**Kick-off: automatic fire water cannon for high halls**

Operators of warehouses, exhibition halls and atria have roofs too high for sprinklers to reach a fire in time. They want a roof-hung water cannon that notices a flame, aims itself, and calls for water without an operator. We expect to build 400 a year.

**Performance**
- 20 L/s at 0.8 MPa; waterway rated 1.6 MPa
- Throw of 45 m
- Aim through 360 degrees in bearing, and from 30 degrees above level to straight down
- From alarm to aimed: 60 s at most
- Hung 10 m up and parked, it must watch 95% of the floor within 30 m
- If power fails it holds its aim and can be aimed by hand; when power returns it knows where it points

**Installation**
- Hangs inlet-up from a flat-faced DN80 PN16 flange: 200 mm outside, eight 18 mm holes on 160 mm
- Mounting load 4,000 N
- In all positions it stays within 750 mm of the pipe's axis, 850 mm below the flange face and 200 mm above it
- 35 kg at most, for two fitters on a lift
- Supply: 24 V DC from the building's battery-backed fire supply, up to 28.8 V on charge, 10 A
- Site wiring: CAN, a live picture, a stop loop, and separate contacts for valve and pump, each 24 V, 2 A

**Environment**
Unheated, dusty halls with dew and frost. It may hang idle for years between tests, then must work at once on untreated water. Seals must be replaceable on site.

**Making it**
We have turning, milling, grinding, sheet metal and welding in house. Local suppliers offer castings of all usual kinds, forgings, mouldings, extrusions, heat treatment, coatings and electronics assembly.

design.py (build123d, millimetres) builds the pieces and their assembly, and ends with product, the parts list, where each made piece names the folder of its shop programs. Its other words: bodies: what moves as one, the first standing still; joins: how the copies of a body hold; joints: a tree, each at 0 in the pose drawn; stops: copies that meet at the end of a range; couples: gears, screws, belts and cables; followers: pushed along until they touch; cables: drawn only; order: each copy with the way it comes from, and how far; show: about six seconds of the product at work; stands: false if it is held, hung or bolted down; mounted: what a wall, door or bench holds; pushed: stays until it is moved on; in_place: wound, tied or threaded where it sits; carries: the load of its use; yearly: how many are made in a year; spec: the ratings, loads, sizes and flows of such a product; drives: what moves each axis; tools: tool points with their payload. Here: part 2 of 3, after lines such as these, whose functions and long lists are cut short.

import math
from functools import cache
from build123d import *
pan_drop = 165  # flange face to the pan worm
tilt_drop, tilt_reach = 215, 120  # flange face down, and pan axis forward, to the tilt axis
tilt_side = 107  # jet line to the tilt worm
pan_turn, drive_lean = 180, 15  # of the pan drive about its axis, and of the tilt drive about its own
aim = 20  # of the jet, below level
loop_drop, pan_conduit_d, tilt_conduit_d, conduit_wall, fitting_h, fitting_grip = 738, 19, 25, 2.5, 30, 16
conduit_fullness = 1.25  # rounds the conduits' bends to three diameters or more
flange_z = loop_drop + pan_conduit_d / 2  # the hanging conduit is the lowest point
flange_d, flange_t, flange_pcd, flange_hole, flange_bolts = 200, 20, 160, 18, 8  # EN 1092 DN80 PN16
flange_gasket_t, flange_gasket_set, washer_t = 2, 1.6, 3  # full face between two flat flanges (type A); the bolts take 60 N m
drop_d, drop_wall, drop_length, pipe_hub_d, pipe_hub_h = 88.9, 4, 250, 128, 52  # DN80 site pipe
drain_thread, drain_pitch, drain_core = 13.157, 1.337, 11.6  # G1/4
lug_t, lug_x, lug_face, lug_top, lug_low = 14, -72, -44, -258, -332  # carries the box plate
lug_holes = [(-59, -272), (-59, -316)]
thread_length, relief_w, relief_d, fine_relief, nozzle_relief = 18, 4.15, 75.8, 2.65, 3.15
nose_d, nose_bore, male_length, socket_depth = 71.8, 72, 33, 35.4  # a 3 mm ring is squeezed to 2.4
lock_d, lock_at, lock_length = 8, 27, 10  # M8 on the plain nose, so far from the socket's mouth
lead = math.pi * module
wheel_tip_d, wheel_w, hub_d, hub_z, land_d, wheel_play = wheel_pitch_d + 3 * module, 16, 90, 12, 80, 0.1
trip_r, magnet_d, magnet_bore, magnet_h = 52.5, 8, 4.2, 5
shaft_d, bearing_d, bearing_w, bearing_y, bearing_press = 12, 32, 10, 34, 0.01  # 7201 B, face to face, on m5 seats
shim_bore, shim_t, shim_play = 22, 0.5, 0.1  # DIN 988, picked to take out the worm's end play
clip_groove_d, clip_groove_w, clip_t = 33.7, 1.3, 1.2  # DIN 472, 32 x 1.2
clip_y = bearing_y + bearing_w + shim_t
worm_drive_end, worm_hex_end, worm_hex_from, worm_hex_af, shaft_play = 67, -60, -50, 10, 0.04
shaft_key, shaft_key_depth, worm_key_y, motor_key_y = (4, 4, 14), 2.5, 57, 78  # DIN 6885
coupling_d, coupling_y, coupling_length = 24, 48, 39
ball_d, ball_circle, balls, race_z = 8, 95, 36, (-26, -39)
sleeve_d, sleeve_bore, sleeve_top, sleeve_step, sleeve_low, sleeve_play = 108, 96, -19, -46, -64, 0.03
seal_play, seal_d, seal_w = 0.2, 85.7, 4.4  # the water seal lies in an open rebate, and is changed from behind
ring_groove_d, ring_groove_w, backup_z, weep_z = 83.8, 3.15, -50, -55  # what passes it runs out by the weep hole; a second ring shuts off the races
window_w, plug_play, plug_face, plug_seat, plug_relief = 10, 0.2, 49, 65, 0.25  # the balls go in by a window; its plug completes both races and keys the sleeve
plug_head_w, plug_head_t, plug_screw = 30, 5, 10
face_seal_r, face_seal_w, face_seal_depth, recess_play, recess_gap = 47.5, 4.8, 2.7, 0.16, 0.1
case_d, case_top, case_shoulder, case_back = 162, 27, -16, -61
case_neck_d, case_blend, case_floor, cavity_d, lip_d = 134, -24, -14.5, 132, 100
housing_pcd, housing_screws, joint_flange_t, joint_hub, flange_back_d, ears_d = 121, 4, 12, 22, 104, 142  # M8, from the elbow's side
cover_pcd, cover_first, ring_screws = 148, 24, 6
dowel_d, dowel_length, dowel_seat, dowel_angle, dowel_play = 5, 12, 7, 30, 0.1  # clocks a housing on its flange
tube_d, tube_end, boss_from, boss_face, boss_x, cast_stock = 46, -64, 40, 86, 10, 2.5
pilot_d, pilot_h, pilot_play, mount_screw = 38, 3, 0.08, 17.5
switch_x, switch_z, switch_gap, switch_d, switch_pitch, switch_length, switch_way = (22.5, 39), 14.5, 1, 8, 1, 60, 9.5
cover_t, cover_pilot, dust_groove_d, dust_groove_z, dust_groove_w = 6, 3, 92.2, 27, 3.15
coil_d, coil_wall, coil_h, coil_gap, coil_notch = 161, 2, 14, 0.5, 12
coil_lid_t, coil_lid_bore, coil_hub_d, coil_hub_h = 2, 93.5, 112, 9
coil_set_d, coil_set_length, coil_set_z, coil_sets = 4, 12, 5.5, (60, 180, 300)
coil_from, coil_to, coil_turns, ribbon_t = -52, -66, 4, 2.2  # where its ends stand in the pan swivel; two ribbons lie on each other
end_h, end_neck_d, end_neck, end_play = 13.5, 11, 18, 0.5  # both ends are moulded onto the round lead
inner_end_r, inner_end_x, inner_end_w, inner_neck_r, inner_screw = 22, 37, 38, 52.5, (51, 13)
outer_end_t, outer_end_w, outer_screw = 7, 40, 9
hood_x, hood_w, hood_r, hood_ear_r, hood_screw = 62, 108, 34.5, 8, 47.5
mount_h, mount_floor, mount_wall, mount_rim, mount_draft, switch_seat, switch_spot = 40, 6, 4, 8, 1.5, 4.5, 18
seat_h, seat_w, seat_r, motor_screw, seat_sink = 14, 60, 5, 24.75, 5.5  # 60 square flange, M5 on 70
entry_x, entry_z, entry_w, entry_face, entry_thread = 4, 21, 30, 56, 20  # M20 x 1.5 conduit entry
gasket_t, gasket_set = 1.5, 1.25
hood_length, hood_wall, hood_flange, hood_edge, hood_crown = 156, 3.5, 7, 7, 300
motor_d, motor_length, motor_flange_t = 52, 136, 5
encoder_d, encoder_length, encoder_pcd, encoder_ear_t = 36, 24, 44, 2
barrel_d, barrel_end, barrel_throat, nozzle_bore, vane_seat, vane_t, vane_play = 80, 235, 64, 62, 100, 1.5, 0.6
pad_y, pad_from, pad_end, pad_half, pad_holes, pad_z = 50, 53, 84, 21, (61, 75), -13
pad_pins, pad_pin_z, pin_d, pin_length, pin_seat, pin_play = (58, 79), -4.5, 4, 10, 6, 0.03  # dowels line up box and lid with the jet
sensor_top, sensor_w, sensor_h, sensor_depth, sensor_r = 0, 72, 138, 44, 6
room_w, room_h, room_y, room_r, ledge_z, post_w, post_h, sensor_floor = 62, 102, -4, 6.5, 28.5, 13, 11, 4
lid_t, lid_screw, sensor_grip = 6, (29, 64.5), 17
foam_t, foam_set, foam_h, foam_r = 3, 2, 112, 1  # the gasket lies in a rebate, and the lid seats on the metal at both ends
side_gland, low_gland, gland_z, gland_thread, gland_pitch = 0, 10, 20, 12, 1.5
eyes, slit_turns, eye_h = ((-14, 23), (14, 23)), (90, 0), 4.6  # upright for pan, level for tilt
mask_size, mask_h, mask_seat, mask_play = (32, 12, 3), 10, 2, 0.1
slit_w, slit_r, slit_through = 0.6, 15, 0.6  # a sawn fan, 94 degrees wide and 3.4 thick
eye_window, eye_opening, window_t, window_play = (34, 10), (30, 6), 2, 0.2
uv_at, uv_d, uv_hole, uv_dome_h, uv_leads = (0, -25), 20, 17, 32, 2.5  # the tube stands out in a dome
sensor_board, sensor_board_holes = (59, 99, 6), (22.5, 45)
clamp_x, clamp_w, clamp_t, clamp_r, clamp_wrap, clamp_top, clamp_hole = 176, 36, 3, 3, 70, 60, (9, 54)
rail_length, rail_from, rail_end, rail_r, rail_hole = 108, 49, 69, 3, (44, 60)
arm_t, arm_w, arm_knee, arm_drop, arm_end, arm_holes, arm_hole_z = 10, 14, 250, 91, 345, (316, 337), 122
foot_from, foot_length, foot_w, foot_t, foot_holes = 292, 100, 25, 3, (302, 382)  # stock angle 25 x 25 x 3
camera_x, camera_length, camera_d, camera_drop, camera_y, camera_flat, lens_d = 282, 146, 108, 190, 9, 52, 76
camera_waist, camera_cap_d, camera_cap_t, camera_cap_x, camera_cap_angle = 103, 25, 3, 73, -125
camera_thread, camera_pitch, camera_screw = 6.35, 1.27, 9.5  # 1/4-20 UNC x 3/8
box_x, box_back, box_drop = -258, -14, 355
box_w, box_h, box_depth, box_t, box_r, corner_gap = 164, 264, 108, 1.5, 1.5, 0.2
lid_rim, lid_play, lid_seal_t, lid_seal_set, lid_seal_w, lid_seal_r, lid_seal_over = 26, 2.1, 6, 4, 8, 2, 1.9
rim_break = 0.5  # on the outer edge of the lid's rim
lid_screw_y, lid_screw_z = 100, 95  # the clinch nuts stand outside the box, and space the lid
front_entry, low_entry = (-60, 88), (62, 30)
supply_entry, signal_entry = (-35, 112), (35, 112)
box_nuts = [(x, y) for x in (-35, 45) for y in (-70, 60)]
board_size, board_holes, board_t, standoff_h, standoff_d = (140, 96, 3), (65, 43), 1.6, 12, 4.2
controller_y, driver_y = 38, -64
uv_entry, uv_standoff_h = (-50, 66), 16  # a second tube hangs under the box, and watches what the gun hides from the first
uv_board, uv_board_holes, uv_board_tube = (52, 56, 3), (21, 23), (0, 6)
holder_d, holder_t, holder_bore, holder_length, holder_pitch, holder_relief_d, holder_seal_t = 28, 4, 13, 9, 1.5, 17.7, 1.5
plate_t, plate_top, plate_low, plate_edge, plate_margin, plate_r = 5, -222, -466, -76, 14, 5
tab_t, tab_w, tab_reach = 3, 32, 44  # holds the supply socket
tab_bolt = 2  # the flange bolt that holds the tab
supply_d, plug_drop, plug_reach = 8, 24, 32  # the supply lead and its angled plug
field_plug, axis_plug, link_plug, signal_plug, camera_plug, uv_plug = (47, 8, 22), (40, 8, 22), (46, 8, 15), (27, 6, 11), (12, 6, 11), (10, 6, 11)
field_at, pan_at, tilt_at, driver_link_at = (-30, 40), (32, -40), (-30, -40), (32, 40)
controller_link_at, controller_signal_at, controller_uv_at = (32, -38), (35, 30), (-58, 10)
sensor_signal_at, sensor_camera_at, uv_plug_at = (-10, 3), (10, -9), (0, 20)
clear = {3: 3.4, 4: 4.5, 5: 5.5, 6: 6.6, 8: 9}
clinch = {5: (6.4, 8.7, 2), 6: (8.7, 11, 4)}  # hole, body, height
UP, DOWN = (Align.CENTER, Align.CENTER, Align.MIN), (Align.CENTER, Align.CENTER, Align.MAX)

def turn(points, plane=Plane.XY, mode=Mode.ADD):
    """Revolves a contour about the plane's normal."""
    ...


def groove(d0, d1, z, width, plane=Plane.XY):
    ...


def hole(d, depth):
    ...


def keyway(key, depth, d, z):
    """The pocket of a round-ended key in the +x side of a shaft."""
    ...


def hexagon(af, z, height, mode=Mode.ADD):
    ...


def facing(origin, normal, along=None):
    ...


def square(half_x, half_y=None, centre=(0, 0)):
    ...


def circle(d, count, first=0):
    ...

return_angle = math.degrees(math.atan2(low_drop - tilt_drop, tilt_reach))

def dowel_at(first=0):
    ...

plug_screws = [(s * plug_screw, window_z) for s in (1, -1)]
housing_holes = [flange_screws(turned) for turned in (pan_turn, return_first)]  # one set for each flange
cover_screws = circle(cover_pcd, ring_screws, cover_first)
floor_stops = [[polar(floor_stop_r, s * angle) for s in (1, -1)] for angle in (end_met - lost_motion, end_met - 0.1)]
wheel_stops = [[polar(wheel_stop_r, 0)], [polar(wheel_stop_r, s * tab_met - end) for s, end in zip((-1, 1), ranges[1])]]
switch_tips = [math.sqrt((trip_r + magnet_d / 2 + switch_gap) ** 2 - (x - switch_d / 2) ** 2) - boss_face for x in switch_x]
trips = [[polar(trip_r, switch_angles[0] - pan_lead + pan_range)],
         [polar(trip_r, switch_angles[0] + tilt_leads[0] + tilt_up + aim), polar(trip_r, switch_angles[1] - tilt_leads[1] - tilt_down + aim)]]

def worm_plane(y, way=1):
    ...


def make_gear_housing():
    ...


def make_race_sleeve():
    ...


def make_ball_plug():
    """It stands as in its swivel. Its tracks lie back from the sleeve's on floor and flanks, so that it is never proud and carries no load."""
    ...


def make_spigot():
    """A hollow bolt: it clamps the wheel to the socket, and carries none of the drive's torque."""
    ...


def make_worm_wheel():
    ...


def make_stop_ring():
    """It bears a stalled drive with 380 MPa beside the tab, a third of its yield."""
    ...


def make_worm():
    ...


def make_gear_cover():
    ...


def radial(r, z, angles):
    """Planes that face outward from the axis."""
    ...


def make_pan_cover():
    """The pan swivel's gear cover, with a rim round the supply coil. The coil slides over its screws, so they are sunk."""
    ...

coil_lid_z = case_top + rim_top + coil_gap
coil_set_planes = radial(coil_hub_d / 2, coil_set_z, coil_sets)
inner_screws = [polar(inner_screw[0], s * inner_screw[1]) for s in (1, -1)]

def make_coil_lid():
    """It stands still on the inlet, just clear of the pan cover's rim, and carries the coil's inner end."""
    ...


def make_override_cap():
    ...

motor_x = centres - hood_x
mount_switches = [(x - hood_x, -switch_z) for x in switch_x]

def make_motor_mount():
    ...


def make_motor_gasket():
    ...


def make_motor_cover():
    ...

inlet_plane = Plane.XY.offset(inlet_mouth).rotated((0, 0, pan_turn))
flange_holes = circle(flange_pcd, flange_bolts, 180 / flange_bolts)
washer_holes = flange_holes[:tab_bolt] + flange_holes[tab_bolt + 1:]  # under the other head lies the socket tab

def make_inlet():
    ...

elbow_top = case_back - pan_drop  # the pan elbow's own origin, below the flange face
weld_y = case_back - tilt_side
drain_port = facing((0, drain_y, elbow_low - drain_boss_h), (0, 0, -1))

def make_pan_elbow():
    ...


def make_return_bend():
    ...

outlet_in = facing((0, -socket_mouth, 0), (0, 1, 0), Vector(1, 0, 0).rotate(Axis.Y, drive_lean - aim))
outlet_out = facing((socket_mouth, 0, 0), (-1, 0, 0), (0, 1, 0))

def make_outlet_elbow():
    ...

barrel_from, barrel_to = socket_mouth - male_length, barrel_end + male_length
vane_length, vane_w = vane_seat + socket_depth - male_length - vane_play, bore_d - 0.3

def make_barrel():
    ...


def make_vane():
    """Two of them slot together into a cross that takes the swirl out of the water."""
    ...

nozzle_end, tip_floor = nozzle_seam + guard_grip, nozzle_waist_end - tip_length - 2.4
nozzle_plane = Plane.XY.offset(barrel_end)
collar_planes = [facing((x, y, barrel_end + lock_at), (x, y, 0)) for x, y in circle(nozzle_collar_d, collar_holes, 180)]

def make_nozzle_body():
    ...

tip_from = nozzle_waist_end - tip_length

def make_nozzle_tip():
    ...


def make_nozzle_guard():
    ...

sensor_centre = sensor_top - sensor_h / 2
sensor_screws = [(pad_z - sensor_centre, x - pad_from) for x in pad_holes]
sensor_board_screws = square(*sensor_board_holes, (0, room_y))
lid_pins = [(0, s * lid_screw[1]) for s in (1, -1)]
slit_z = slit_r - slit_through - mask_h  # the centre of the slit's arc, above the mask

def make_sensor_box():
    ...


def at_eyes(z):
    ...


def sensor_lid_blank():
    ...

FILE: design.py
def make_sensor_lid():
    blank = sensor_lid_blank()
    with BuildPart() as part:
        extrude(blank, lid_t)
        with BuildSketch(Plane.XY.offset(lid_t)):
            with at_eyes(0):
                SlotOverall(*(size + window_play for size in eye_window))
            with Locations(uv_at):
                Circle((uv_d + window_play) / 2)
        extrude(amount=-window_t, mode=Mode.SUBTRACT)
        with BuildSketch():
            with at_eyes(0):
                RectangleRounded(mask_size[0] + mask_play, mask_size[1] + mask_play, mask_size[2])
        extrude(amount=mask_seat, mode=Mode.SUBTRACT)
        for d, places in ((clear[4], square(*lid_screw)), (pin_d + pin_play, lid_pins)):
            with Locations(*[(x, y, lid_t) for x, y in places]):
                hole(d, lid_t)
    return part.part


def make_sensor_gasket():
    with BuildPart() as part:
        with BuildSketch():
            RectangleRounded(sensor_w, foam_h, foam_r)
            RectangleRounded(room_w, room_h, room_r, mode=Mode.SUBTRACT)
        extrude(amount=foam_t)
    return part.part


def make_slit_mask():
    """A black block whose sawn slit lets one detector see a thin, wide fan."""
    with BuildPart() as part:
        with BuildSketch():
            RectangleRounded(*mask_size)
        extrude(amount=-mask_h)
        with Locations((0, 0, slit_z)):
            Cylinder(slit_r, slit_w, rotation=(90, 0, 0), mode=Mode.SUBTRACT)
    return part.part


def board(size, holes):
    with BuildPart() as part:
        with BuildSketch():
            RectangleRounded(*size)
            with Locations(*square(*holes)):
                Circle(1.6, mode=Mode.SUBTRACT)
        extrude(amount=board_t)
    return part.part


def make_sensor_board():
    return board(sensor_board, sensor_board_holes)


def make_controller_board():
    return board(board_size, board_holes)


def make_driver_board():
    return board(board_size, board_holes)


def make_uv_board():
    return board(uv_board, uv_board_holes)


# ---- Camera bracket
wrap = math.radians(clamp_wrap)
clamp_flat = ((barrel_d / 2 + clamp_r + clamp_t) * math.cos(wrap) - clamp_r - clamp_t - arm_t / 2) / math.sin(wrap)
clamp_ear = (barrel_d / 2 + clamp_r + clamp_t) * math.sin(wrap) + clamp_flat * math.cos(wrap)
clamp_holes = [(s * clamp_hole[0], clamp_hole[1]) for s in (1, -1)] + [(s * rail_hole[0], -rail_hole[1]) for s in (1, -1)]


def make_clamp_half():
    with BuildPart() as part:
        with BuildSketch(Plane.YZ):
            with BuildLine():
                edge = Line((arm_t / 2, clamp_top), (arm_t / 2, clamp_ear))
                for radius, angle, straight in ((clamp_r + clamp_t, clamp_wrap, clamp_flat), (barrel_d / 2, -2 * clamp_wrap, clamp_flat), (clamp_r + clamp_t, clamp_wrap, rail_end - clamp_ear)):
                    edge = JernArc(edge @ 1, edge % 1, radius, angle)
                    edge = Line(edge @ 1, edge @ 1 + edge % 1 * straight)
                offset(amount=clamp_t, side=Side.LEFT)
            make_face()
        extrude(amount=clamp_w / 2, both=True)
        with BuildSketch(Plane.XZ.offset(-arm_t / 2)):
            with Locations((0, -rail_from)):
                RectangleRounded(rail_length, rail_end - rail_from, rail_r, align=(Align.CENTER, Align.MAX))
        extrude(amount=-clamp_t)
        with Locations(*[facing((x, arm_t / 2, z), (0, -1, 0)) for x, z in clamp_holes]):
            hole(clear[5], clamp_t)
    return part.part


arm_screws = [(clamp_x + s * rail_hole[0], -rail_hole[1]) for s in (1, -1)] + [(x, -arm_hole_z) for x in arm_holes]


def make_camera_arm():
    back, front, top, low = clamp_x - rail_length / 2, clamp_x + rail_length / 2, 8 - rail_hole[1], -8 - rail_hole[1]
    slope, heel = arm_knee - front, arm_holes[0] - 8
    with BuildPart() as part:
        with BuildSketch() as outline:
            Polygon((back, top), (back, low), (front - 4, low), (arm_knee - arm_w, top - slope - 6), (arm_knee - arm_w, -arm_drop - arm_w / 2), (heel, -arm_drop - arm_w / 2), (heel, -arm_hole_z - 8),
                    (arm_end, -arm_hole_z - 8), (arm_end, arm_w / 2 - arm_drop), (arm_knee, arm_w / 2 - arm_drop), (arm_knee, top - slope), (front, top), align=None)
            fillet(outline.vertices(), 4)
            with Locations(*arm_screws):
                Circle(clear[5] / 2, mode=Mode.SUBTRACT)
        extrude(amount=arm_t)
    return part.part


foot_y, foot_z = -arm_t / 2 - foot_t, camera_flat - camera_drop  # the angle's heel


def make_camera_foot():
    with BuildPart() as part:
        Box(foot_length, foot_w, foot_t, align=Align.MIN)
        Box(foot_length, foot_t, foot_w, align=Align.MIN)
        with Locations(*[(x - foot_from, camera_y - foot_y, foot_t) for x in foot_holes]):
            hole(clear[6], foot_t)
        with Locations(*[facing((x - foot_from, 0, -arm_hole_z - foot_z), (0, -1, 0)) for x in arm_holes]):
            hole(clear[5], foot_t)
    return part.part


# ---- Control box
lid_w, lid_h = box_w + 2 * (lid_play + box_t), box_h + 2 * (lid_play + box_t)
lid_z = box_depth + lid_seal_set + box_t
standoffs = [p for y in (controller_y, driver_y) for p in square(*board_holes, (0, y))]
back_holes = [(p, standoff_d) for p in standoffs] + [(p, clinch[6][0]) for p in box_nuts] + [(supply_entry, 16.3), (signal_entry, 12.3)]
entry_hole = entry_thread + 0.4
uv_standoffs = square(*uv_board_holes, (uv_entry[0], uv_entry[1] + uv_board_tube[1]))
low_holes = [(low_entry, entry_hole), (uv_entry, entry_hole)] + [(p, standoff_d) for p in uv_standoffs]
lid_seal_outer = (box_w + 2 * lid_seal_over, box_h + 2 * lid_seal_over, lid_seal_r)
lid_seal_inner = (lid_seal_outer[0] - 2 * lid_seal_w, lid_seal_outer[1] - 2 * lid_seal_w, lid_seal_r)


def tray(w, h, depth):
    """A sheet with four sides folded up. Its corners are welded shut and dressed before coating; the beads are left out"""
    bend = box_r + box_t
    for plane, across, along in ((Plane.XZ, w, h), (Plane.YZ, h, w)):
        with BuildSketch(plane) as channel:
            RectangleRounded(across, 2 * depth, bend, align=(Align.CENTER, Align.MIN))
            with Locations((0, box_t)):
                RectangleRounded(across - 2 * box_t, 2 * depth, box_r, align=(Align.CENTER, Align.MIN), mode=Mode.SUBTRACT)
            Rectangle(across, depth, align=(Align.CENTER, Align.MIN), mode=Mode.INTERSECT)
        extrude(channel.sketch, along / 2 - bend, both=True)
        with BuildSketch(plane) as sides:
            with Locations(*[(s * (across - box_t) / 2, bend + box_t) for s in (1, -1)]):
                Rectangle(box_t, depth - bend - box_t, align=(Align.CENTER, Align.MIN))
        extrude(sides.sketch, along / 2 - box_t - corner_gap, both=True)


def side_planes(w, z):
    return [facing((s * w / 2, y, z), (s, 0, 0)) for s in (1, -1) for y in (lid_screw_y, -lid_screw_y)]


def make_control_box():
    with BuildPart() as part:
        tray(box_w, box_h, box_depth)
        for (x, y), d in back_holes:
            with Locations((x, y, box_t)):
                hole(d, box_t)
        with Locations(*side_planes(box_w, lid_screw_z)):
            hole(clinch[5][0], box_t)
        for (x, z), d in low_holes:
            with Locations(facing((x, -box_h / 2, z), (0, -1, 0))):
                hole(d, box_t)
    return part.part


holder_outside = [(holder_bore, -holder_length), (entry_thread, -holder_length, 1), (entry_thread, 0), (holder_d, 0), (holder_d, holder_t, 0.5), (uv_d, holder_t)]
holder_inside = [(uv_d + window_play, holder_t), (uv_d + window_play, holder_t - window_t), (holder_bore, holder_t - window_t)]


def make_dome_holder():
    """It carries the lower tube's quartz dome, and is held in the box's bottom like a gland."""
    with BuildPart() as part:
        turn([*holder_outside[:-1], *holder_inside])
        groove(holder_relief_d, entry_thread + 1, -fine_relief, fine_relief)
    return part.part


def make_box_lid():
    with BuildPart() as part:
        tray(lid_w, lid_h, lid_rim)
        rim = part.edges().group_by(Axis.Z)[-1]
        chamfer([rim.sort_by(axis)[end] for axis in (Axis.X, Axis.Y) for end in (0, -1)], rim_break)
        with Locations((-front_entry[0], front_entry[1], box_t)):
            hole(entry_hole, box_t)
        with Locations(*side_planes(lid_w, lid_z - lid_screw_z)):
            hole(clear[5], box_t)
    return part.part


def make_lid_seal():
    with BuildPart() as part:
        with BuildSketch():
            RectangleRounded(*lid_seal_outer)
            RectangleRounded(*lid_seal_inner, mode=Mode.SUBTRACT)
        extrude(amount=lid_seal_t)
    return part.part


plate_screws = [(box_x + x, y - box_drop) for x, y in box_nuts]


def make_box_plate():
    """Its x and y are the product's x and z, from the flange face."""
    xs, ys, m = [p[0] for p in plate_screws], [p[1] for p in plate_screws], plate_margin
    seam, tab = box_x + box_w / 2 - m, lug_face - 3
    with BuildPart() as part:
        with BuildSketch() as outline:
            Polygon((plate_edge, plate_low), (plate_edge, lug_low), (tab, lug_low), (tab, lug_top), (plate_edge, lug_top), (plate_edge, plate_top), (seam, plate_top), (seam, max(ys) + m),
                    (min(xs) - m, max(ys) + m), (min(xs) - m, min(ys) - m), (seam, min(ys) - m), (seam, plate_low), align=None)
            fillet(outline.vertices(), plate_r)
            with Locations(((min(xs) + max(xs)) / 2, (min(ys) + max(ys)) / 2)):
                RectangleRounded(max(xs) - min(xs) - m, max(ys) - min(ys) - 2 * m, 10, mode=Mode.SUBTRACT)
            with Locations(*plate_screws):
                Circle(clear[6] / 2, mode=Mode.SUBTRACT)
            with Locations(*lug_holes):
                Circle(clear[8] / 2, mode=Mode.SUBTRACT)
        extrude(amount=plate_t)
    return part.part


def make_socket_tab():
    with BuildPart() as part:
        with BuildSketch():
            with Locations((tab_reach / 2, 0)):
                SlotCenterToCenter(tab_reach, tab_w)
            Circle(8.5, mode=Mode.SUBTRACT)
            with Locations((tab_reach, 0)):
                Circle(entry_hole / 2, mode=Mode.SUBTRACT)
        extrude(amount=tab_t)
    return part.part


# ---- Bought parts, to their catalogue sizes
def turned(points):
    with BuildPart() as part:
        turn(points)
    return part.part


def ring(inner, outer, height):
    return turned([(inner, 0), (outer, 0), (outer, height), (inner, height)])


def cap_screw(d, length):
    head, key, tip = *{3: (5.5, 2.5), 4: (7, 3), 5: (8.5, 4), 6: (10, 5), camera_thread: (9.5, 4.76), 8: (13, 6)}[d], min(0.12 * d, 0.6)
    with BuildPart() as part:
        turn([(0, -length), (d, -length, tip), (d, 0), (head, 0), (head, d, d / 12), (0, d)])
        hexagon(key, 0.45 * d, d, Mode.SUBTRACT)
    return part.part


def sunk_screw(d, length):
    with BuildPart() as part:
        turn([(0, -length), (d, -length, 0.5), (d, -0.62 * d), (2.24 * d, 0), (0, 0)])
        hexagon(0.6 * d, -0.44 * d, d, Mode.SUBTRACT)
    return part.part


def set_screw(d, length):
    with BuildPart() as part:
        turn([(0, -length), (d, -length, min(0.12 * d, 0.6)), (d, 0), (0, 0)])
        hexagon(d / 2, -0.39 * length, length, Mode.SUBTRACT)
    return part.part


def nut(d, af, height, collar=0):
    with BuildPart() as part:
        hexagon(af, 0, height)
        if collar:
            Cylinder(0.46 * af, height + collar, align=UP)
        Cylinder(d / 2, height + collar, align=UP, mode=Mode.SUBTRACT)
    return part.part


def o_ring(inner, cord):
    with BuildPart() as part:
        Torus((inner + cord) / 2, cord / 2)
    return part.part


def make_ball():
    with BuildPart() as part:
        Sphere(ball_d / 2)
    return part.part


def parallel_key(size):
    with BuildPart() as part:
        with BuildSketch(facing((0, 0, 0), (1, 0, 0), (0, 0, 1))):
            SlotOverall(size[2], size[0])
        extrude(amount=size[1])
    return part.part


def bearing_rings():
    """The inner ring with its race, and the outer ring with its row of balls as one ring"""
    rings = []
    for inner, outer, r, mode in ((shaft_d, 18.4, 3.02, Mode.SUBTRACT), (19, bearing_d, 3, Mode.ADD)):
        with BuildPart() as part:
            add(ring(inner, outer, bearing_w))
            with Locations((0, 0, bearing_w / 2)):
                Torus((shaft_d + bearing_d) / 4, r, mode=mode)
        rings.append(part.part)
    return rings


def make_circlip():
    with BuildPart() as part:
        with BuildSketch():
            Circle(clip_groove_d / 2)
            Circle(13.7, mode=Mode.SUBTRACT)
            Rectangle(bearing_d, 7, align=(Align.MIN, Align.CENTER), mode=Mode.SUBTRACT)
            with PolarLocations(14.9, 2, -20, 80):
                Circle(0.8, mode=Mode.SUBTRACT)
        extrude(amount=clip_t)
    return part.part


def make_coupling():
    with BuildPart() as part:
        turn([(shaft_d, 0, 0.5), (coupling_d, 0, 0.5), (coupling_d, coupling_length, 0.5), (shaft_d, coupling_length, 0.5)])
        Box(shaft_d / 2 + 1.8, shaft_key[0], coupling_length, align=(Align.MIN, Align.CENTER, Align.MIN), mode=Mode.SUBTRACT)
        with Locations(facing((-coupling_d / 2, 0, motor_key_y - coupling_y), (-1, 0, 0))):
            hole(4, coupling_d / 2)
    return part.part


motor_socket, encoder_socket = (0, motor_d / 2 + 6, motor_length - 22), (-motor_d / 2 - 5, 0, 8)
encoder_screws = circle(encoder_pcd, 2, 90)


def make_gearmotor():
    with BuildPart() as part:
        with BuildSketch():
            RectangleRounded(seat_w, seat_w, seat_r)
            with Locations(*square(motor_screw)):
                Circle(clear[5] / 2, mode=Mode.SUBTRACT)
        extrude(amount=motor_flange_t)
        turn([(0, -2), (bearing_d - 0.05, -2, 0.3), (bearing_d - 0.05, 0), (motor_d, 0), (motor_d, 56), (motor_d - 3, 56), (motor_d - 3, 60), (motor_d, 60), (motor_d, motor_length, 1), (0, motor_length)])
        with Locations(*[(x, y, motor_length) for x, y in encoder_screws]):
            hole(3, 6)
        with Locations((0, motor_socket[1] - 4, motor_socket[2])):
            Box(24, 18, 13, align=UP)  # keyed socket for the winding
        with Locations((0, 0, 18)):
            hole(shaft_d + 0.04, 20)
    return part.part


def make_encoder():
    """It sits on the motor's tail shaft; that shaft and the hub on it are left out"""
    with BuildPart() as part:
        with BuildSketch():
            SlotCenterToCenter(encoder_pcd, 7, 90)
            with Locations(*encoder_screws):
                Circle(clear[3] / 2, mode=Mode.SUBTRACT)
        extrude(amount=encoder_ear_t)
        turn([(0, 0), (encoder_d, 0), (encoder_d, encoder_length, 1.5), (0, encoder_length)])
        with Locations((encoder_socket[0] + 6, *encoder_socket[1:])):
            Box(20, 12, 10, align=UP)  # keyed socket
    return part.part


def make_motor_shaft():
    with BuildPart() as part:
        end = worm_drive_end + 2 - boss_face - seat_h
        turn([(0, end), (shaft_d - shaft_play, end, 0.5), (shaft_d - shaft_play, 18), (0, 18)])
        keyway(shaft_key, shaft_key_depth, shaft_d, motor_key_y - boss_face - seat_h)
    return part.part


def make_grease_nipple():
    with BuildPart() as part:
        turn([(0, -5.5), (6, -5.5), (6, 0), (4.5, 0), (4.5, 6), (6.5, 8), (4, 10.5), (0, 10.5)])
        hexagon(7, 0, 3)
    return part.part


def gland(thread, af, height, way):
    """A cable entry with its thread toward -z and a way for the cable."""
    body = 1.11 * af
    with BuildPart() as part:
        turn([(way, -8), (thread, -8), (thread, 5.5), (body, 5.5), (body, height - 5), (0.75 * body, height), (way, height)])
        hexagon(af, 0, 3.5)
        Cylinder(way / 2, height, align=UP, mode=Mode.SUBTRACT)
    return part.part


def conduit_fitting(d):
    with BuildPart() as part:
        turn([(0, -8), (entry_thread, -8), (entry_thread, 0), (22, 0), (22, 8), (d + 5, 8, 0.5), (d + 5, fitting_h, 1), (0, fitting_h)])
        hexagon(24, 0, 6)
        with Locations((0, 0, fitting_h)):
            hole(pan_conduit_d - 2 * conduit_wall, fitting_h + 8)
            hole(d - 0.2, fitting_grip)
    return part.part


def conduit(path, d):
    with BuildPart() as part:
        with BuildSketch(Plane(path @ 0, z_dir=path % 0)):
            Circle(d / 2)
            Circle(d / 2 - conduit_wall, mode=Mode.SUBTRACT)
        sweep(path=path)
    return part.part


def make_flange_gasket():
    with BuildPart() as part:
        with BuildSketch():
            Circle(flange_d / 2 - 1)
            Circle(drop_d / 2 - drop_wall, mode=Mode.SUBTRACT)
            with Locations(*flange_holes):
                Circle(flange_hole / 2, mode=Mode.SUBTRACT)
        extrude(amount=flange_gasket_t)
    return part.part


def make_supply_socket():
    """The socket with its sealed back shell, and the cannon's angled plug in it, as one piece"""
    with BuildPart() as part:
        turn([(0, -38), (12, -38), (19, -30), (19, -12), (entry_thread, -12), (entry_thread, 0), (21, 0), (21, 5), (25, 5, 1), (25, 15, 1), (18, 15), (18, plug_drop + 9, 2), (0, plug_drop + 9)])
        hexagon(25, 0, 3)
        turn([(0, 0), (15, 0), (15, plug_reach - 6), (11, plug_reach), (0, plug_reach)], facing((0, 0, plug_drop), (-1, 0, 0)))
    return part.part


def plug(size):
    """A header and the plug in it as one block"""
    with BuildPart() as part:
        Box(*size, align=UP)
        with Locations((0, size[1] / 2, size[2] / 2)):
            Box(4, 2, size[2] / 2, align=UP, mode=Mode.SUBTRACT)  # the key
    return part.part


def make_uv_tube():
    with BuildPart() as part:
        turn([(0, 2), (9, 2, 1), (9, 36), (3, 41), (2, 46), (0, 46)])
        with Locations(*[(s * uv_leads, 0) for s in (1, -1)]):
            Box(1, 1, 3, align=UP)
    return part.part


def make_eye_window():
    with BuildPart() as part:
        with BuildSketch():
            SlotOverall(*eye_window)
        extrude(amount=window_t)
    return part.part


def make_uv_dome():
    with BuildPart() as part:
        for d, mode in ((uv_d, Mode.ADD), (uv_hole, Mode.SUBTRACT)):
            Cylinder(d / 2, uv_dome_h - uv_d / 2, align=UP, mode=mode)
            with Locations((0, 0, uv_dome_h - uv_d / 2)):
                Sphere(d / 2, 0, 90, align=UP, mode=mode)
    return part.part


camera_gland = (19, 12)
camera_boss = Plane.YZ.location * radial(camera_waist / 2 + 1, camera_cap_x, [camera_cap_angle])[0].location


def make_camera():
    """Case, foot pad and gland of the bought camera; its inside is left out"""
    with BuildPart() as part:
        turn([(0, 0), (camera_d - 20, 0), (camera_d, 4), (camera_d, 9), (camera_waist, 9), (camera_waist, camera_length - 22), (camera_d, camera_length - 22), (camera_d, camera_length, 2),
              (lens_d + 0.2, camera_length), (lens_d + 0.2, camera_length - 7), (0, camera_length - 7)], Plane.YZ)
        with Locations((foot_from - camera_x, 0, camera_flat)):
            Box(foot_length, foot_w, 8, align=(Align.MIN, Align.CENTER, Align.MAX))
        with Locations(*[(x - camera_x, 0, camera_flat) for x in foot_holes]):
            hole(camera_thread, 10)
        turn([(0, 0), (16, 0), (16, 13), (10, 17), (0, 17)], facing((0, *camera_gland), (-1, 0, 0)))
        with Locations(camera_boss):
            Cylinder(camera_cap_d / 2 + 1.5, 6, align=DOWN)
    return part.part


def make_camera_cap():
    """The bright cap over the camera's focusing port; its thread is left out"""
    with BuildPart() as part:
        turn([(0, 0), (camera_cap_d, 0), (camera_cap_d, camera_cap_t, 1), (0, camera_cap_t)])
        with Locations((0, 0, camera_cap_t)):
            Box(camera_cap_d / 2, 2, 1.5, align=DOWN, mode=Mode.SUBTRACT)
    return part.part


def make_drain_valve():
    """Drawn shut, as it is under pressure; its ball and spring are left out"""
    with BuildPart() as part:
        turn([(0, -12), (drain_thread, -12), (drain_thread, 0), (15, 0), (15, 22, 1.5), (0, 22)])
        hexagon(17, 0, 9)
        with Locations((0, 0, 22), (0, 0, -2)):
            hole(6, 10)
    return part.part


def make_inner_end():
    """The coil's inner end hangs under the lid, and is rounded for the turns that are wound over it."""
    with BuildPart() as part:
        with BuildSketch():
            with Locations((inner_end_x, 0)):
                Circle(inner_end_r)
            Rectangle(coil_d, inner_end_w, mode=Mode.INTERSECT)
            Circle(coil_lid_bore / 2, mode=Mode.SUBTRACT)
        extrude(amount=-end_h)
        with Locations((inner_neck_r, 0, 0)):
            Cylinder(end_neck_d / 2, end_neck, align=UP)
        with Locations(*inner_screws):
            hole(3, 9)
    return part.part


outer_screws = radial(coil_d / 2, coil_h / 2, (-outer_screw, outer_screw))


def make_outer_end():
    with BuildPart() as part:
        with BuildSketch():
            Circle(coil_d / 2)
            with Locations((coil_d / 2, 0)):
                Rectangle(2 * outer_end_t, outer_end_w, mode=Mode.INTERSECT)
        extrude(amount=end_h)
        with Locations(facing((coil_d / 2 + end_neck, 0, coil_h / 2), (1, 0, 0))):
            Cylinder(end_neck_d / 2, end_neck + coil_wall, align=DOWN)
        with Locations(*outer_screws):
            hole(3, 5)
    return part.part


def make_pipe_flange():
    """Its taper thread R3 is drawn straight, at the pipe's outside diameter"""
    with BuildPart() as part:
        turn([(drop_d, 0), (flange_d, 0, 1), (flange_d, flange_t, 1), (pipe_hub_d, flange_t), (pipe_hub_d - 6, pipe_hub_h - 10), (drop_d + 12, pipe_hub_h), (drop_d, pipe_hub_h)])
        with Locations(*[(x, y, flange_t) for x, y in flange_holes]):
            hole(flange_hole, flange_t)
    return part.part


def make_flange_bolt():
    with BuildPart() as part:
        turn([(0, -65), (16, -65, 0.6), (16, 0), (0, 0)])
        hexagon(24, 0, 10)
    return part.part


# ---- Places
INLET = Pos(0, 0, flange_z)
PAN = INLET * Pos(0, 0, -pan_drop) * Rot(0, 0, pan_turn)
TILT = INLET * Pos(tilt_reach, -tilt_side, -tilt_drop) * Rot(0, drive_lean, 0) * Rot(-90, 0, 0)
SWIVELS = (PAN, TILT)
WORMS = [s * worm_plane(0).location for s in SWIVELS]
MOUNTS = [s * Pos(hood_x, boss_face, 0) * Rot(-90, 0, 0) for s in SWIVELS]
MOTORS = [m * Pos(motor_x, 0, seat_h) for m in MOUNTS]
ENTRIES = [m * Pos(entry_x, entry_face, entry_z) * Rot(-90, 0, 0) for m in MOUNTS]
ELBOW = INLET * Pos(0, 0, elbow_top)
GUN = INLET * Pos(tilt_reach, 0, -tilt_drop) * Rot(0, aim, 0)
JET = GUN * Rot(0, 90, 0)
SENSOR = GUN * facing((pad_from, pad_y + sensor_w / 2, sensor_centre), (1, 0, 0), (0, 1, 0)).location
SENSOR_LID = SENSOR * Pos(0, 0, sensor_depth)
SENSOR_BOARD = SENSOR * Pos(0, room_y, ledge_z)
SENSOR_GLANDS = [SENSOR * Pos(sensor_w / 2, side_gland, gland_z) * Rot(0, 90, 0), SENSOR * Pos(low_gland, -sensor_h / 2, gland_z) * Rot(90, 0, 0)]
CAMERA = GUN * Pos(camera_x, camera_y, -camera_drop)
BOX = INLET * Pos(box_x, box_back, -box_drop) * Rot(90, 0, 0)
BOX_ENTRIES = [BOX * Pos(low_entry[0], -box_h / 2, low_entry[1]) * Rot(90, 0, 0), BOX * Pos(*front_entry, lid_z)]
BOX_GLANDS = [BOX * Pos(p) * Rot(180, 0, 0) for p in (supply_entry, signal_entry)]
CONTROLLER, DRIVER = (BOX * Pos(0, y, standoff_h) for y in (controller_y, driver_y))
TAB = INLET * Rot(0, 0, 360 * (tab_bolt + 0.5) / flange_bolts) * Pos(flange_pcd / 2, 0, -flange_t - tab_t)

COIL_LID = PAN * Rot(0, 0, coil_from) * Pos(0, 0, coil_lid_z)
COIL_END = PAN * Rot(0, 0, coil_to) * Pos(0, 0, case_top + cover_t)
PIPE = INLET * Pos(0, 0, flange_gasket_set)
FLIP = Rot(180, 0, 0)
ENCODERS = [m * Pos(0, 0, motor_length) for m in MOTORS]
UV_ENTRY = BOX * Pos(uv_entry[0], -box_h / 2, uv_entry[1]) * Rot(90, 0, 0)
UV_BOARD = UV_ENTRY * Pos(*uv_board_tube, -uv_standoff_h) * FLIP
MAGNETS = [s * Pos(x, y, wheel_w / 2) for s, places in zip(SWIVELS, trips) for x, y in places]
EYES = [SENSOR_LID * Pos(x, y) * Rot(0, 0, angle) for (x, y), angle in zip(eyes, slit_turns)]
SOCKETS = [INLET * inlet_plane.location, GUN * outlet_in.location, GUN * outlet_out.location]
clamp_screws, foot_screws = [(clamp_x + x, arm_t / 2 + clamp_t, z) for x, z in clamp_holes], [(x, arm_t / 2, -arm_hole_z) for x in arm_holes]


def conduit_path(start, end, *through):
    """From one fitting to the other, through points and headings that are taken from the flange face."""
    ends = [[(INLET.inverse() * e * Pos(0, 0, z)).position for z in (fitting_h - fitting_grip, fitting_h + 3)] for e in (start, end)]
    headings = [ends[0][1] - ends[0][0], *(Vector(h) for _, h in through), ends[1][0] - ends[1][1]]
    with BuildLine() as path:
        Line(ends[0])
        Spline(ends[0][1], *(p for p, _ in through), ends[1][1], tangents=[h.normalized() for h in headings], tangent_scalars=[conduit_fullness] * len(headings))
        Line(ends[1][::-1])
    return path.wire()


conduit_paths = [
    conduit_path(BOX_ENTRIES[0], ENTRIES[0], ((-184, -54, -650), (0.15, -0.15, -1)), ((-120, -105, -loop_drop), (1, -0.7, 0)), ((-54, -146, -650), (0.05, 0, 1)), ((-66, -122, -410), (-0.03, 0.12, 1))),
    conduit_path(BOX_ENTRIES[1], ENTRIES[1], ((-240, -265, -350), (1, -0.3, -0.45)), ((-90, -286, -378), (1, 0, 0)), ((70, -286, -366), (1, 0.1, 0.18))),
]

if __name__ == "__main__":
    housing, sleeve, spigot, wheel, worm, gear_cover, cap = make_gear_housing(), make_race_sleeve(), make_spigot(), make_worm_wheel(), make_worm(), make_gear_cover(), make_override_cap()
    mount, motor_gasket, motor_cover, motor, motor_shaft, coupling = make_motor_mount(), make_motor_gasket(), make_motor_cover(), make_gearmotor(), make_motor_shaft(), make_coupling()
    ball, circlip, nipple, vane, mask, clamp_half, bolt = make_ball(), make_circlip(), make_grease_nipple(), make_vane(), make_slit_mask(), make_clamp_half(), make_flange_bolt()
    m3x6, m4x12, m4x16, m5x10, m5x12, m5x14, m5x16, m5x20, m5x25, m6x10, m6x12, m8x16, m8x20, m8x25 = (
        cap_screw(*size) for size in ((3, 6), (4, 12), (4, 16), (5, 10), (5, 12), (5, 14), (5, 16), (5, 20), (5, 25), (6, 10), (6, 12), (8, 16), (8, 20), (8, 25)))
    ball_plug, stop_ring, lock_screw, coupling_screw = make_ball_plug(), make_stop_ring(), set_screw(lock_d, lock_length), set_screw(4, 6)
    swivel_seal, backup_seal, flange_seal, dust_ring, thread_seal = o_ring(79, 3.5), o_ring(79, 2.5), o_ring(92.5, 3.55), o_ring(88, 2.5), o_ring(66, 3)
    inner_ring, outer_ring, small_key = *bearing_rings(), parallel_key(shaft_key)
    switch, switch_nut, lock_nut, entry_nut, flange_nut, washer = ring(0, switch_d, switch_length), nut(switch_d, 13, 4), nut(5, 8, 4.7, 1.5), nut(entry_thread, 24, 4), nut(16, 24, 14.8), ring(17, 30, washer_t)
    lid_nut, plate_nut = (turned([(d, -0.9), (clinch[d][0], -0.9), (clinch[d][0], 0), (clinch[d][1], 0), (clinch[d][1], clinch[d][2]), (d, clinch[d][2])]) for d in (5, 6))
    standoff, eye, small_gland, axis_header, link_header, signal_header = ring(3, standoff_d, standoff_h), make_eye_window(), gland(gland_thread, 15, 22, 6.5), plug(axis_plug), plug(link_plug), plug(signal_plug)
    dowel, pin = (turned([(0, 0), (d, 0, 0.4), (d, length, 0.4), (0, length)]) for d, length in ((dowel_d, dowel_length), (pin_d, pin_length)))
    magnet, shim, encoder = ring(magnet_bore, magnet_d, magnet_h), ring(shim_bore, bearing_d - shim_play, shim_t), make_encoder()
    m3x16, sunk_m5x14, coil_set_screw = cap_screw(3, 16), sunk_screw(5, 14), set_screw(coil_set_d, coil_set_length)
    uv_tube, uv_dome, uv_header, uv_standoff = make_uv_tube(), make_uv_dome(), plug(uv_plug), ring(3, standoff_d, uv_standoff_h)
    pan_fitting, tilt_fitting = conduit_fitting(pan_conduit_d), conduit_fitting(tilt_conduit_d)
    assembly = Compound(children=[
        INLET * make_inlet(),  # Inlet-1
        ELBOW * make_pan_elbow(),  # Pan elbow-1
        INLET * Pos(tilt_reach, weld_y, -tilt_drop) * Rot(0, -return_angle, 0) * make_return_bend(),  # Return bend-1
        GUN * make_outlet_elbow(),  # Outlet elbow-1
        ELBOW * drain_port.location * make_drain_valve(),  # Drain valve-1
        *[s * housing for s in SWIVELS],  # Gear housing
        *[s * Pos(*dowel_at(), case_back - dowel_seat) * dowel for s in SWIVELS],  # Housing dowel
        *[s * sleeve for s in SWIVELS],  # Race sleeve
        *[s * Pos(0, 0, sleeve_low - (recess_gap + face_seal_depth) / 2) * flange_seal for s in SWIVELS],  # Flange seal
        *[s * Pos(x, y, case_back - joint_flange_t) * FLIP * m8x25 for s, holes in zip(SWIVELS, housing_holes) for x, y in holes],  # Housing screw
        *[s * spigot for s in SWIVELS],  # Spigot
        *[s * Pos(0, 0, sleeve_low + (seal_w - recess_gap) / 2) * swivel_seal for s in SWIVELS],  # Swivel seal
        *[s * Pos(0, 0, backup_z) * backup_seal for s in SWIVELS],  # Back-up seal
        *[s * Pos(x, y, z) * ball for s in SWIVELS for x, y in circle(ball_circle, balls, 90) for z in race_z],  # Ball
        *[s * ball_plug for s in SWIVELS],  # Ball plug
        *[s * Pos(x, plug_seat + plug_head_t, z) * Rot(-90, 0, 0) * m4x12 for s in SWIVELS for x, z in plug_screws],  # Plug screw
        *[s * Pos(0, 0, case_floor) * stop_ring for s in SWIVELS],  # Stop ring
        *[s * Pos(x, y, case_floor) * m6x10 for s, places in zip(SWIVELS, floor_stops) for x, y in places],  # Floor screw
        *[s * wheel for s in SWIVELS],  # Worm wheel
        *[s * Pos(x, y, -wheel_w / 2) * FLIP * m6x10 for s, places in zip(SWIVELS, wheel_stops) for x, y in places],  # Stop screw
        *[g * magnet for g in MAGNETS],  # Trip magnet
        *[g * Pos(0, 0, magnet_h) * m4x12 for g in MAGNETS],  # Trip screw
        *[w * worm for w in WORMS],  # Worm
        *[w * end * Pos(0, 0, bearing_y) * inner_ring for w in WORMS for end in (Pos(), FLIP)],  # Bearing inner ring
        *[w * end * Pos(0, 0, bearing_y) * outer_ring for w in WORMS for end in (Pos(), FLIP)],  # Bearing outer ring
        *[w * end * Pos(0, 0, bearing_y + bearing_w) * shim for w in WORMS for end in (Pos(), FLIP)],  # Bearing shim
        *[w * end * Pos(0, 0, clip_y) * circlip for w in WORMS for end in (Pos(), FLIP)],  # Circlip
        *[w * Pos(0, 0, tube_end) * FLIP * cap for w in WORMS],  # Override cap
        *[w * Pos(tube_d / 2, 0, 0) * Rot(0, 90, 0) * nipple for w in WORMS],  # Grease nipple
        PAN * Pos(0, 0, case_top) * make_pan_cover(),  # Pan cover-1
        TILT * Pos(0, 0, case_top) * gear_cover,  # Gear cover-1
        *[s * Pos(0, 0, dust_groove_z + dust_groove_w / 2) * dust_ring for s in SWIVELS],  # Dust ring
        *[PAN * Pos(x, y, case_top + cover_t) * sunk_m5x14 for x, y in cover_screws],  # Pan cover screw
        *[TILT * Pos(x, y, case_top + cover_t) * m5x14 for x, y in cover_screws],  # Cover screw
        COIL_LID * make_coil_lid(),  # Coil lid-1
        *[COIL_LID * p.location * coil_set_screw for p in coil_set_planes],  # Coil lid screw
        COIL_LID * make_inner_end(),  # Coil inner end-1
        *[COIL_LID * Pos(x, y, coil_hub_h) * m3x16 for x, y in inner_screws],  # Inner end screw
        COIL_END * make_outer_end(),  # Coil outer end-1
        *[COIL_END * p.location * Pos(0, 0, coil_wall) * m3x6 for p in outer_screws],  # Outer end screw
        *[m * mount for m in MOUNTS],  # Motor mount
        *[m * Pos(x, y, -seat_sink) * m5x16 for m in MOTORS for x, y in square(mount_screw)],  # Mount screw
        *[m * Pos(x, y, z) * switch for m in MOUNTS for (x, y), z in zip(mount_switches, switch_tips)],  # Limit switch
        *[m * Pos(x, y, switch_seat) * switch_nut for m in MOUNTS for x, y in mount_switches],  # Switch nut
        *[m * motor for m in MOTORS],  # Gearmotor
        *[m * motor_shaft for m in MOTORS],  # Gearmotor shaft
        *[w * Pos(shaft_d / 2 - shaft_key_depth, 0, y) * small_key for w in WORMS for y in (worm_key_y, motor_key_y)],  # Shaft key
        *[w * Pos(0, 0, coupling_y) * coupling for w in WORMS],  # Coupling
        *[w * Pos((shaft_play - coupling_d) / 2, 0, motor_key_y) * Rot(0, -90, 0) * coupling_screw for w in WORMS],  # Coupling screw
        *[m * Pos(x, y, motor_flange_t) * m5x12 for m in MOTORS for x, y in square(motor_screw)],  # Motor screw
        *[e * encoder for e in ENCODERS],  # Encoder
        *[e * Pos(x, y, encoder_ear_t) * m3x6 for e in ENCODERS for x, y in encoder_screws],  # Encoder screw
        *[m * Pos(0, 0, mount_h + (gasket_set - gasket_t) / 2) * motor_gasket for m in MOUNTS],  # Motor gasket
        *[m * Pos(0, 0, mount_h + gasket_set) * Rot(0, 0, 45) * motor_cover for m in MOUNTS],  # Motor cover
        *[m * Pos(x, y, mount_h + gasket_set + hood_flange) * m4x16 for m in MOUNTS for x, y in square(hood_screw)],  # Motor cover screw
        *[e * pan_fitting for e in (ENTRIES[0], BOX_ENTRIES[0])],  # Pan fitting
        *[e * tilt_fitting for e in (ENTRIES[1], BOX_ENTRIES[1])],  # Tilt fitting
        INLET * conduit(conduit_paths[0], pan_conduit_d),  # Pan conduit-1
        INLET * conduit(conduit_paths[1], tilt_conduit_d),  # Tilt conduit-1
        *[s * Pos(0, 0, (male_length + socket_depth) / 2) * thread_seal for s in SOCKETS + [JET * nozzle_plane.location]],  # Thread seal
        *[s * Pos(0, way * (nose_d / 2 + lock_length), lock_at) * Rot(-90 * way, 0, 0) * lock_screw for s in SOCKETS[:2] for way in (1, -1)],  # Lock screw
        *[SOCKETS[2] * Pos(0, way * (nose_d / 2 + lock_length), lock_at) * Rot(-90 * way, 0, 0) * lock_screw for way in (1, -1)],  # Barrel screw
        JET * make_barrel(),  # Barrel-1
        *[GUN * Pos(barrel_to - vane_seat + vane_length / 2, 0, 0) * r * Pos(0, 0, -vane_t / 2) * vane for r in (Rot(0, 0, 180), Rot(90, 0, 0))],  # Vane
        JET * make_nozzle_body(),  # Nozzle body-1
        JET * Pos(0, 0, (tip_floor + tip_from) / 2) * o_ring(52, 3),  # Tip seal-1
        JET * make_nozzle_tip(),  # Nozzle tip-1
        JET * make_nozzle_guard(),  # Nozzle guard-1
        GUN * Pos(barrel_end + lock_at, 0, nose_d / 2 + 20) * m8x20,  # Nozzle screw-1
        *[JET * p.location * Pos(0, 0, -0.5) * lock_screw for p in collar_planes[1:]],  # Collar screw
        *[GUN * Pos(x, pad_y - pin_seat, pad_pin_z) * Rot(-90, 0, 0) * pin for x in pad_pins],  # Sensor dowel
        *[SENSOR_LID * Pos(x, y, -pin_seat) * pin for x, y in lid_pins],  # Sensor dowel
        SENSOR * make_sensor_box(),  # Sensor box-1
        *[SENSOR * Pos(sensor_grip - sensor_w / 2, y, z) * Rot(0, 90, 0) * m5x25 for y, z in sensor_screws],  # Sensor box screw
        SENSOR_BOARD * make_sensor_board(),  # Sensor board-1
        SENSOR * Pos(*uv_at, ledge_z + board_t) * uv_tube,  # UV tube-1
        SENSOR_LID * Pos(0, room_y, -foam_set) * make_sensor_gasket(),  # Sensor gasket-1
        SENSOR_LID * make_sensor_lid(),  # Sensor lid-1
        *[e * Pos(0, 0, mask_seat) * mask for e in EYES],  # Slit mask
        *[e * Pos(0, 0, lid_t - window_t) * eye for e in EYES],  # Sapphire window
        SENSOR_LID * Pos(*uv_at, lid_t - window_t) * uv_dome,  # Quartz window-1
        *[SENSOR_LID * Pos(x, y, lid_t) * m4x12 for x, y in square(*lid_screw)],  # Sensor lid screw
        *[g * small_gland for g in SENSOR_GLANDS + BOX_GLANDS[1:]],  # Small gland
        *[GUN * Pos(clamp_x, 0, 0) * Rot(0, 0, a) * clamp_half for a in (0, 180)],  # Clamp half
        GUN * Pos(0, arm_t / 2, 0) * Rot(90, 0, 0) * make_camera_arm(),  # Camera arm-1
        GUN * Pos(foot_from, foot_y, foot_z) * make_camera_foot(),  # Camera foot-1
        *[GUN * Pos(x, -y, z) * Rot(90, 0, 0) * m5x25 for x, y, z in clamp_screws],  # Clamp screw
        *[GUN * Pos(x, foot_y, z) * Rot(90, 0, 0) * m5x20 for x, y, z in foot_screws],  # Foot screw
        *[GUN * Pos(x, y, z) * Rot(-90, 0, 0) * lock_nut for x, y, z in clamp_screws + foot_screws],  # Bracket nut
        CAMERA * make_camera(),  # Camera-1
        CAMERA * Pos(camera_length - 7, 0, 0) * Rot(0, 90, 0) * ring(0, lens_d, 3),  # Camera glass-1
        CAMERA * camera_boss * make_camera_cap(),  # Camera cap-1
        *[GUN * Pos(x, camera_y, foot_z + foot_t) * cap_screw(camera_thread, camera_screw) for x in foot_holes],  # Camera screw
        INLET * Pos(0, box_back + plate_t, 0) * Rot(90, 0, 0) * make_box_plate(),  # Box plate-1
        *[INLET * Pos(x, box_back + plate_t, z) * Rot(-90, 0, 0) * m8x16 for x, z in lug_holes],  # Plate screw
        BOX * make_control_box(),  # Control box-1
        *[BOX * Pos(x, y, box_t) * plate_nut for x, y in box_nuts],  # Box nut
        *[BOX * Pos(x, y, -plate_t) * FLIP * m6x12 for x, y in box_nuts],  # Box screw
        *[BOX * Pos(p) * standoff for p in standoffs],  # Standoff
        CONTROLLER * make_controller_board(),  # Controller board-1
        DRIVER * make_driver_board(),  # Driver board-1
        *[BOX * Pos(x, y, standoff_h + board_t) * m3x6 for x, y in standoffs],  # Board screw
        *[SENSOR * Pos(x, y, ledge_z + board_t) * m3x6 for x, y in sensor_board_screws],  # Board screw
        *[UV_BOARD * Pos(x, y, board_t) * m3x6 for x, y in square(*uv_board_holes)],  # Board screw
        *[UV_BOARD * Pos(x, y, -uv_standoff_h) * uv_standoff for x, y in square(*uv_board_holes)],  # UV standoff
        UV_BOARD * make_uv_board(),  # UV board-1
        UV_BOARD * Pos(uv_board_tube) * FLIP * uv_tube,  # UV tube-2
        UV_ENTRY * ring(entry_hole, holder_d, holder_seal_t),  # Holder seal-1
        UV_ENTRY * Pos(0, 0, holder_seal_t) * make_dome_holder(),  # Dome holder-1
        UV_ENTRY * Pos(0, 0, holder_seal_t + holder_t - window_t) * uv_dome,  # Quartz window-2
        *[b * Pos(*p, board_t) * uv_header for b, p in ((UV_BOARD, uv_plug_at), (CONTROLLER, controller_uv_at))],  # UV plug
        DRIVER * Pos(*field_at, board_t) * plug(field_plug),  # Field plug-1
        *[DRIVER * Pos(*p, board_t) * axis_header for p in (pan_at, tilt_at)],  # Axis plug
        *[b * Pos(*p, board_t) * link_header for b, p in ((DRIVER, driver_link_at), (CONTROLLER, controller_link_at))],  # Link plug
        *[p * signal_header for p in (CONTROLLER * Pos(*controller_signal_at, board_t), SENSOR_BOARD * Pos(sensor_signal_at) * FLIP)],  # Signal plug
        SENSOR_BOARD * Pos(sensor_camera_at) * FLIP * plug(camera_plug),  # Camera plug-1
        BOX_GLANDS[0] * gland(16, 19, 25, 9),  # Supply gland-1
        BOX_GLANDS[0] * Pos(0, 0, -box_t) * FLIP * nut(16, 19, 4),  # Supply gland nut-1
        BOX_GLANDS[1] * Pos(0, 0, -box_t) * FLIP * nut(12, 15, 4),  # Small gland nut-1
        *[e * Pos(0, 0, -box_t) * FLIP * entry_nut for e in BOX_ENTRIES],  # Entry nut
        *[BOX * p.location * lid_nut for p in side_planes(box_w, lid_screw_z)],  # Lid nut
        BOX * Pos(0, 0, lid_z - box_t - lid_seal_t) * make_lid_seal(),  # Lid seal-1
        BOX * Pos(0, 0, lid_z) * Rot(0, 180, 0) * make_box_lid(),  # Box lid-1
        *[BOX * p.location * m5x10 for p in side_planes(lid_w, lid_screw_z)],  # Lid screw
        TAB * make_socket_tab(),  # Socket tab-1
        TAB * Pos(tab_reach, 0, 0) * FLIP * make_supply_socket(),  # Supply socket-1
        TAB * Pos(tab_reach, 0, tab_t) * entry_nut,  # Entry nut-3
        UV_ENTRY * Pos(0, 0, -box_t) * FLIP * entry_nut,  # Entry nut-4
        INLET * Pos(0, 0, (flange_gasket_set - flange_gasket_t) / 2) * make_flange_gasket(),  # Flange gasket-1
        PIPE * make_pipe_flange(),  # Pipe flange-1
        PIPE * Pos(0, 0, flange_t) * ring(drop_d - 2 * drop_wall, drop_d, drop_length),  # Drop pipe-1
        *[INLET * Pos(x, y, -flange_t - (tab_t if k == tab_bolt else washer_t)) * FLIP * bolt for k, (x, y) in enumerate(flange_holes)],  # Flange bolt
        *[PIPE * Pos(x, y, flange_t) * washer for x, y in flange_holes],  # Flange washer
        *[INLET * Pos(x, y, -flange_t) * FLIP * washer for x, y in washer_holes],  # Flange washer
        *[PIPE * Pos(x, y, flange_t + washer_t) * flange_nut for x, y in flange_holes],  # Flange nut
    ])


# ---- The product
def at(place, x=0, y=0, z=0):
    return [round(v, 3) for v in (place * Pos(x, y, z)).position]


def way(place, x=0, y=0, z=1):
    return [round(v, 6) for v in ((place * Pos(x, y, z)).position - place.position).normalized()]


def copies(piece, count=1, first=1):
    return [f"{piece}-{k}" for k in range(first, first + count)]


def made(folder, material, finish, *threads):
    return {"folder": folder, "material": material, "finish": finish, **({"threads": list(threads)} if threads else {})}


def bought(name, finish, grams, *threads, **more):
    return {"bought": name, "finish": finish, "grams": grams, **({"threads": list(threads)} if threads else {}), **more}


def thread(male, d, pitch, start, end, plane=Plane.XY):
    return {"male": male, "d": d, "pitch": pitch, "from": at(plane.location, z=start), "to": at(plane.location, z=end)}


def stainless(name):
    return {"bought": name, "finish": "stainless steel", "material": "stainless steel 304"}


def nitrile(name):
    return {"bought": name, "finish": "black rubber", "material": "rubber NBR"}


def put(names, place, direction, travel, **more):
    return {"put": [names] if isinstance(names, str) else names, "from": way(place, *direction), "travel": travel, **more}


def group(name, *steps):
    return {"group": name, "steps": list(steps)}


def first(*names):
    return {"put": list(names)}


X, Y, Z, BACK_X, BACK_Y, BACK_Z = (1, 0, 0), (0, 1, 0), (0, 0, 1), (-1, 0, 0), (0, -1, 0), (0, 0, -1)
RED, BLACK, CREAM = "#d2141e paint", "#161618 anodised", "#dcdcb9 paint"
CAST, BAR, SHEET, STEEL, HARD = "aluminium A356", "aluminium 6061-T6", "aluminium 5052-H32", "stainless steel 304", "stainless steel 420"
MOTOR = "DC gear motor 24 V 60 W, 3.1 A, 33:1, 4.5 N m at 90 rpm, with tail shaft"
BEARING = "angular contact ball bearing 7201 B-2RS, 12 x 32 x 10, C0 3.8 kN"
COIL = "flat coil lead, two 10-way FEP ribbons x 1550, 24 V 7.5 A, with round tails"
CAMERA_UNIT = "weatherproof fire camera 24 V 3 W"
AXES = ("pan", "tilt")
COVERS = (["Pan cover-1", *copies("Pan cover screw", ring_screws)], ["Gear cover-1", *copies("Cover screw", ring_screws)])
ON_LID = ["Coil lid-1", "Coil inner end-1", *copies("Inner end screw", 2)]


def of(j, piece, count=1):
    """The copies of a piece in swivel j."""
    return copies(piece, count, j * count + 1)


def on_wheel(j, piece):
    """What a wheel carries: one copy in the pan swivel, two in the tilt swivel."""
    return copies(piece, j + 1, j + 1)


def lock_steps(screws, place, travel=14):
    return [put(name, place, side, travel) for name, side in zip(screws, (Y, BACK_Y))]


def coil_steps():
    """The lid, with the coil's inner end, is held up on the inlet's neck while the turns are laid in; then it is lowered and set."""
    return [
        {"put": ["Coil outer end-1"], "path": [[0, 0, 16], [60 * v for v in way(COIL_END, *X)]], "aside": {name: [0, 0, 45] for name in ON_LID}},
        *[put(name, COIL_END, p.z_dir, 10) for name, p in zip(copies("Outer end screw", 2), outer_screws)],
        *[put(name, COIL_LID, p.z_dir, 60) for name, p in zip(copies("Coil lid screw", len(coil_sets)), coil_set_planes)],
    ]


def swivel_steps(j):
    """A swivel is built on the bench with its socket, and bolted to its flange as one unit."""
    s, w, m, name, one = SWIVELS[j], WORMS[j], MOUNTS[j], AXES[j], lambda piece: of(j, piece)[0]
    inner, outer, shims, clips, keys = (of(j, piece, 2) for piece in ("Bearing inner ring", "Bearing outer ring", "Bearing shim", "Circlip", "Shaft key"))
    unit = group(
        f"{name} swivel", first(one("Gear housing")),
        put(f"@{name} sleeve", s, BACK_Z, 46),
        put(one("Spigot"), s, Z, 95),
        put(one("Swivel seal"), s, BACK_Z, 10),
        *[put(of(j, "Ball", 2 * balls)[2 * k:2 * k + 2], s, Y, 45, **({"turn": {"at": at(s), "axis": way(s), "angle": -360 * k / balls}} if k else {})) for k in reversed(range(balls))],
        put(one("Ball plug"), s, Y, 40), put(of(j, "Plug screw", 2), s, Y, 25),
        put(one("Stop ring"), s, Z, 62), put(of(j, "Floor screw", 2), s, Z, 55),
        put(f"@{name} wheel", s, Z, 60),
        put(f"@{name} worm", w, Z, 150, lead=lead, at=at(w)),
        put([inner[1], outer[1]], w, BACK_Z, 35),
        put(shims[0], w, Z, 45), put(shims[1], w, BACK_Z, 25),
        put(clips[0], w, Z, 45), put(clips[1], w, BACK_Z, 25),
        put(one("Override cap"), w, BACK_Z, 12),
        put(one("Grease nipple"), w, X, 10),
        put(f"@{name} cover", s, Z, 22),
        put(COVERS[j][1:], s, Z, 30),
        put(f"@{name} socket", s, Z, 38), *lock_steps(of(j, "Lock screw", 2), SOCKETS[j], 50 if s is PAN else 14),
        *(coil_steps() if s is PAN else []))
    return [
        put(one("Housing dowel"), s, Z, 10),
        put(one("Flange seal"), s, Z, 10),
        group(f"{name} sleeve", first(one("Race sleeve")), put(one("Back-up seal"), s, Z, 35)),
        group(f"{name} wheel", first(one("Worm wheel")), put(on_wheel(j, "Stop screw"), s, BACK_Z, 12), put(on_wheel(j, "Trip magnet"), s, Z, 20), put(on_wheel(j, "Trip screw"), s, Z, 30)),
        group(f"{name} worm", first(one("Worm")), put([inner[0], outer[0]], w, Z, 40), put(keys[0], w, X, 8)),
        group(f"{name} cover", first(COVERS[j][0]), put(one("Dust ring"), s, Z, 10)),
        group(f"{name} socket", first(("Inlet-1", "Outlet elbow-1")[j]), put(one("Thread seal"), SOCKETS[j], BACK_Z, 40), *([put("@coil lid", s, BACK_Z, 56)] if s is PAN else [])),
        unit,
        {"put": [f"@{name} swivel"], "path": [[9 * v for v in way(s)], [250, 0, 0]]} if s is TILT else put(f"@{name} swivel", s, Z, 10),  # the pan elbow stands over the tilt swivel
        *[{"put": [screw], "path": [[length * v for v in way(s, *heading)] for length, heading in ((26, BACK_Z), (12, (x, y, 0)), (150, BACK_Z))]} for screw, (x, y) in zip(of(j, "Housing screw", housing_screws), housing_holes[j])],
        put(one("Motor mount"), m, Z, 10),
        put(of(j, "Mount screw", 4), m, Z, 50),
        put(of(j, "Limit switch", 2), m, Z, 84),
        put(of(j, "Switch nut", 2), m, Z, 40),
        group(f"{name} motor", first(one("Gearmotor"), one("Gearmotor shaft")), put(keys[1], w, X, 8), put(one("Coupling"), w, BACK_Z, 22), put(one("Coupling screw"), w, BACK_X, 10)),
        put(f"@{name} motor", m, Z, 80),
        put(of(j, "Motor screw", 4), m, Z, 40),
        put(one("Encoder"), m, Z, 10), put(of(j, "Encoder screw", 2), m, Z, 30),
        put(f"{name.title()} fitting-1", ENTRIES[j], Z, 12),
    ]


def hood_steps(j):
    return [put(of(j, "Motor gasket"), MOUNTS[j], Z, 140), put(of(j, "Motor cover"), MOUNTS[j], Z, 140), put(of(j, "Motor cover screw", 4), MOUNTS[j], Z, 20)]


def turning(j):
    return [*of(j, "Worm"), *of(j, "Bearing inner ring", 2), *of(j, "Shaft key", 2), *of(j, "Coupling"), *of(j, "Coupling screw"), *of(j, "Gearmotor shaft")]


def riding(j):
    singles = ("Gear housing", "Housing dowel", "Race sleeve", "Swivel seal", "Back-up seal", "Ball plug", "Flange seal", "Override cap", "Grease nipple", "Dust ring", "Motor mount", "Gearmotor", "Encoder", "Motor gasket", "Motor cover")
    sets = {"Housing screw": housing_screws, "Ball": 2 * balls, "Plug screw": 2, "Floor screw": 2, "Bearing outer ring": 2, "Bearing shim": 2, "Circlip": 2, "Mount screw": 4, "Limit switch": 2, "Switch nut": 2,
            "Motor screw": 4, "Encoder screw": 2, "Motor cover screw": 4}
    return COVERS[j] + [c for piece in singles for c in of(j, piece)] + [c for piece, n in sets.items() for c in of(j, piece, n)]


def spindle(j):
    return [*of(j, "Spigot"), *of(j, "Worm wheel"), *on_wheel(j, "Stop screw"), *on_wheel(j, "Trip magnet"), *on_wheel(j, "Trip screw"), *of(j, "Lock screw", 2)]


def cable(d, finish, *points):
    return {"d": d, "finish": finish, "through": list(points)}


def on(body, place, point, direction):
    return [body, at(place, *point), way(place, *direction)]
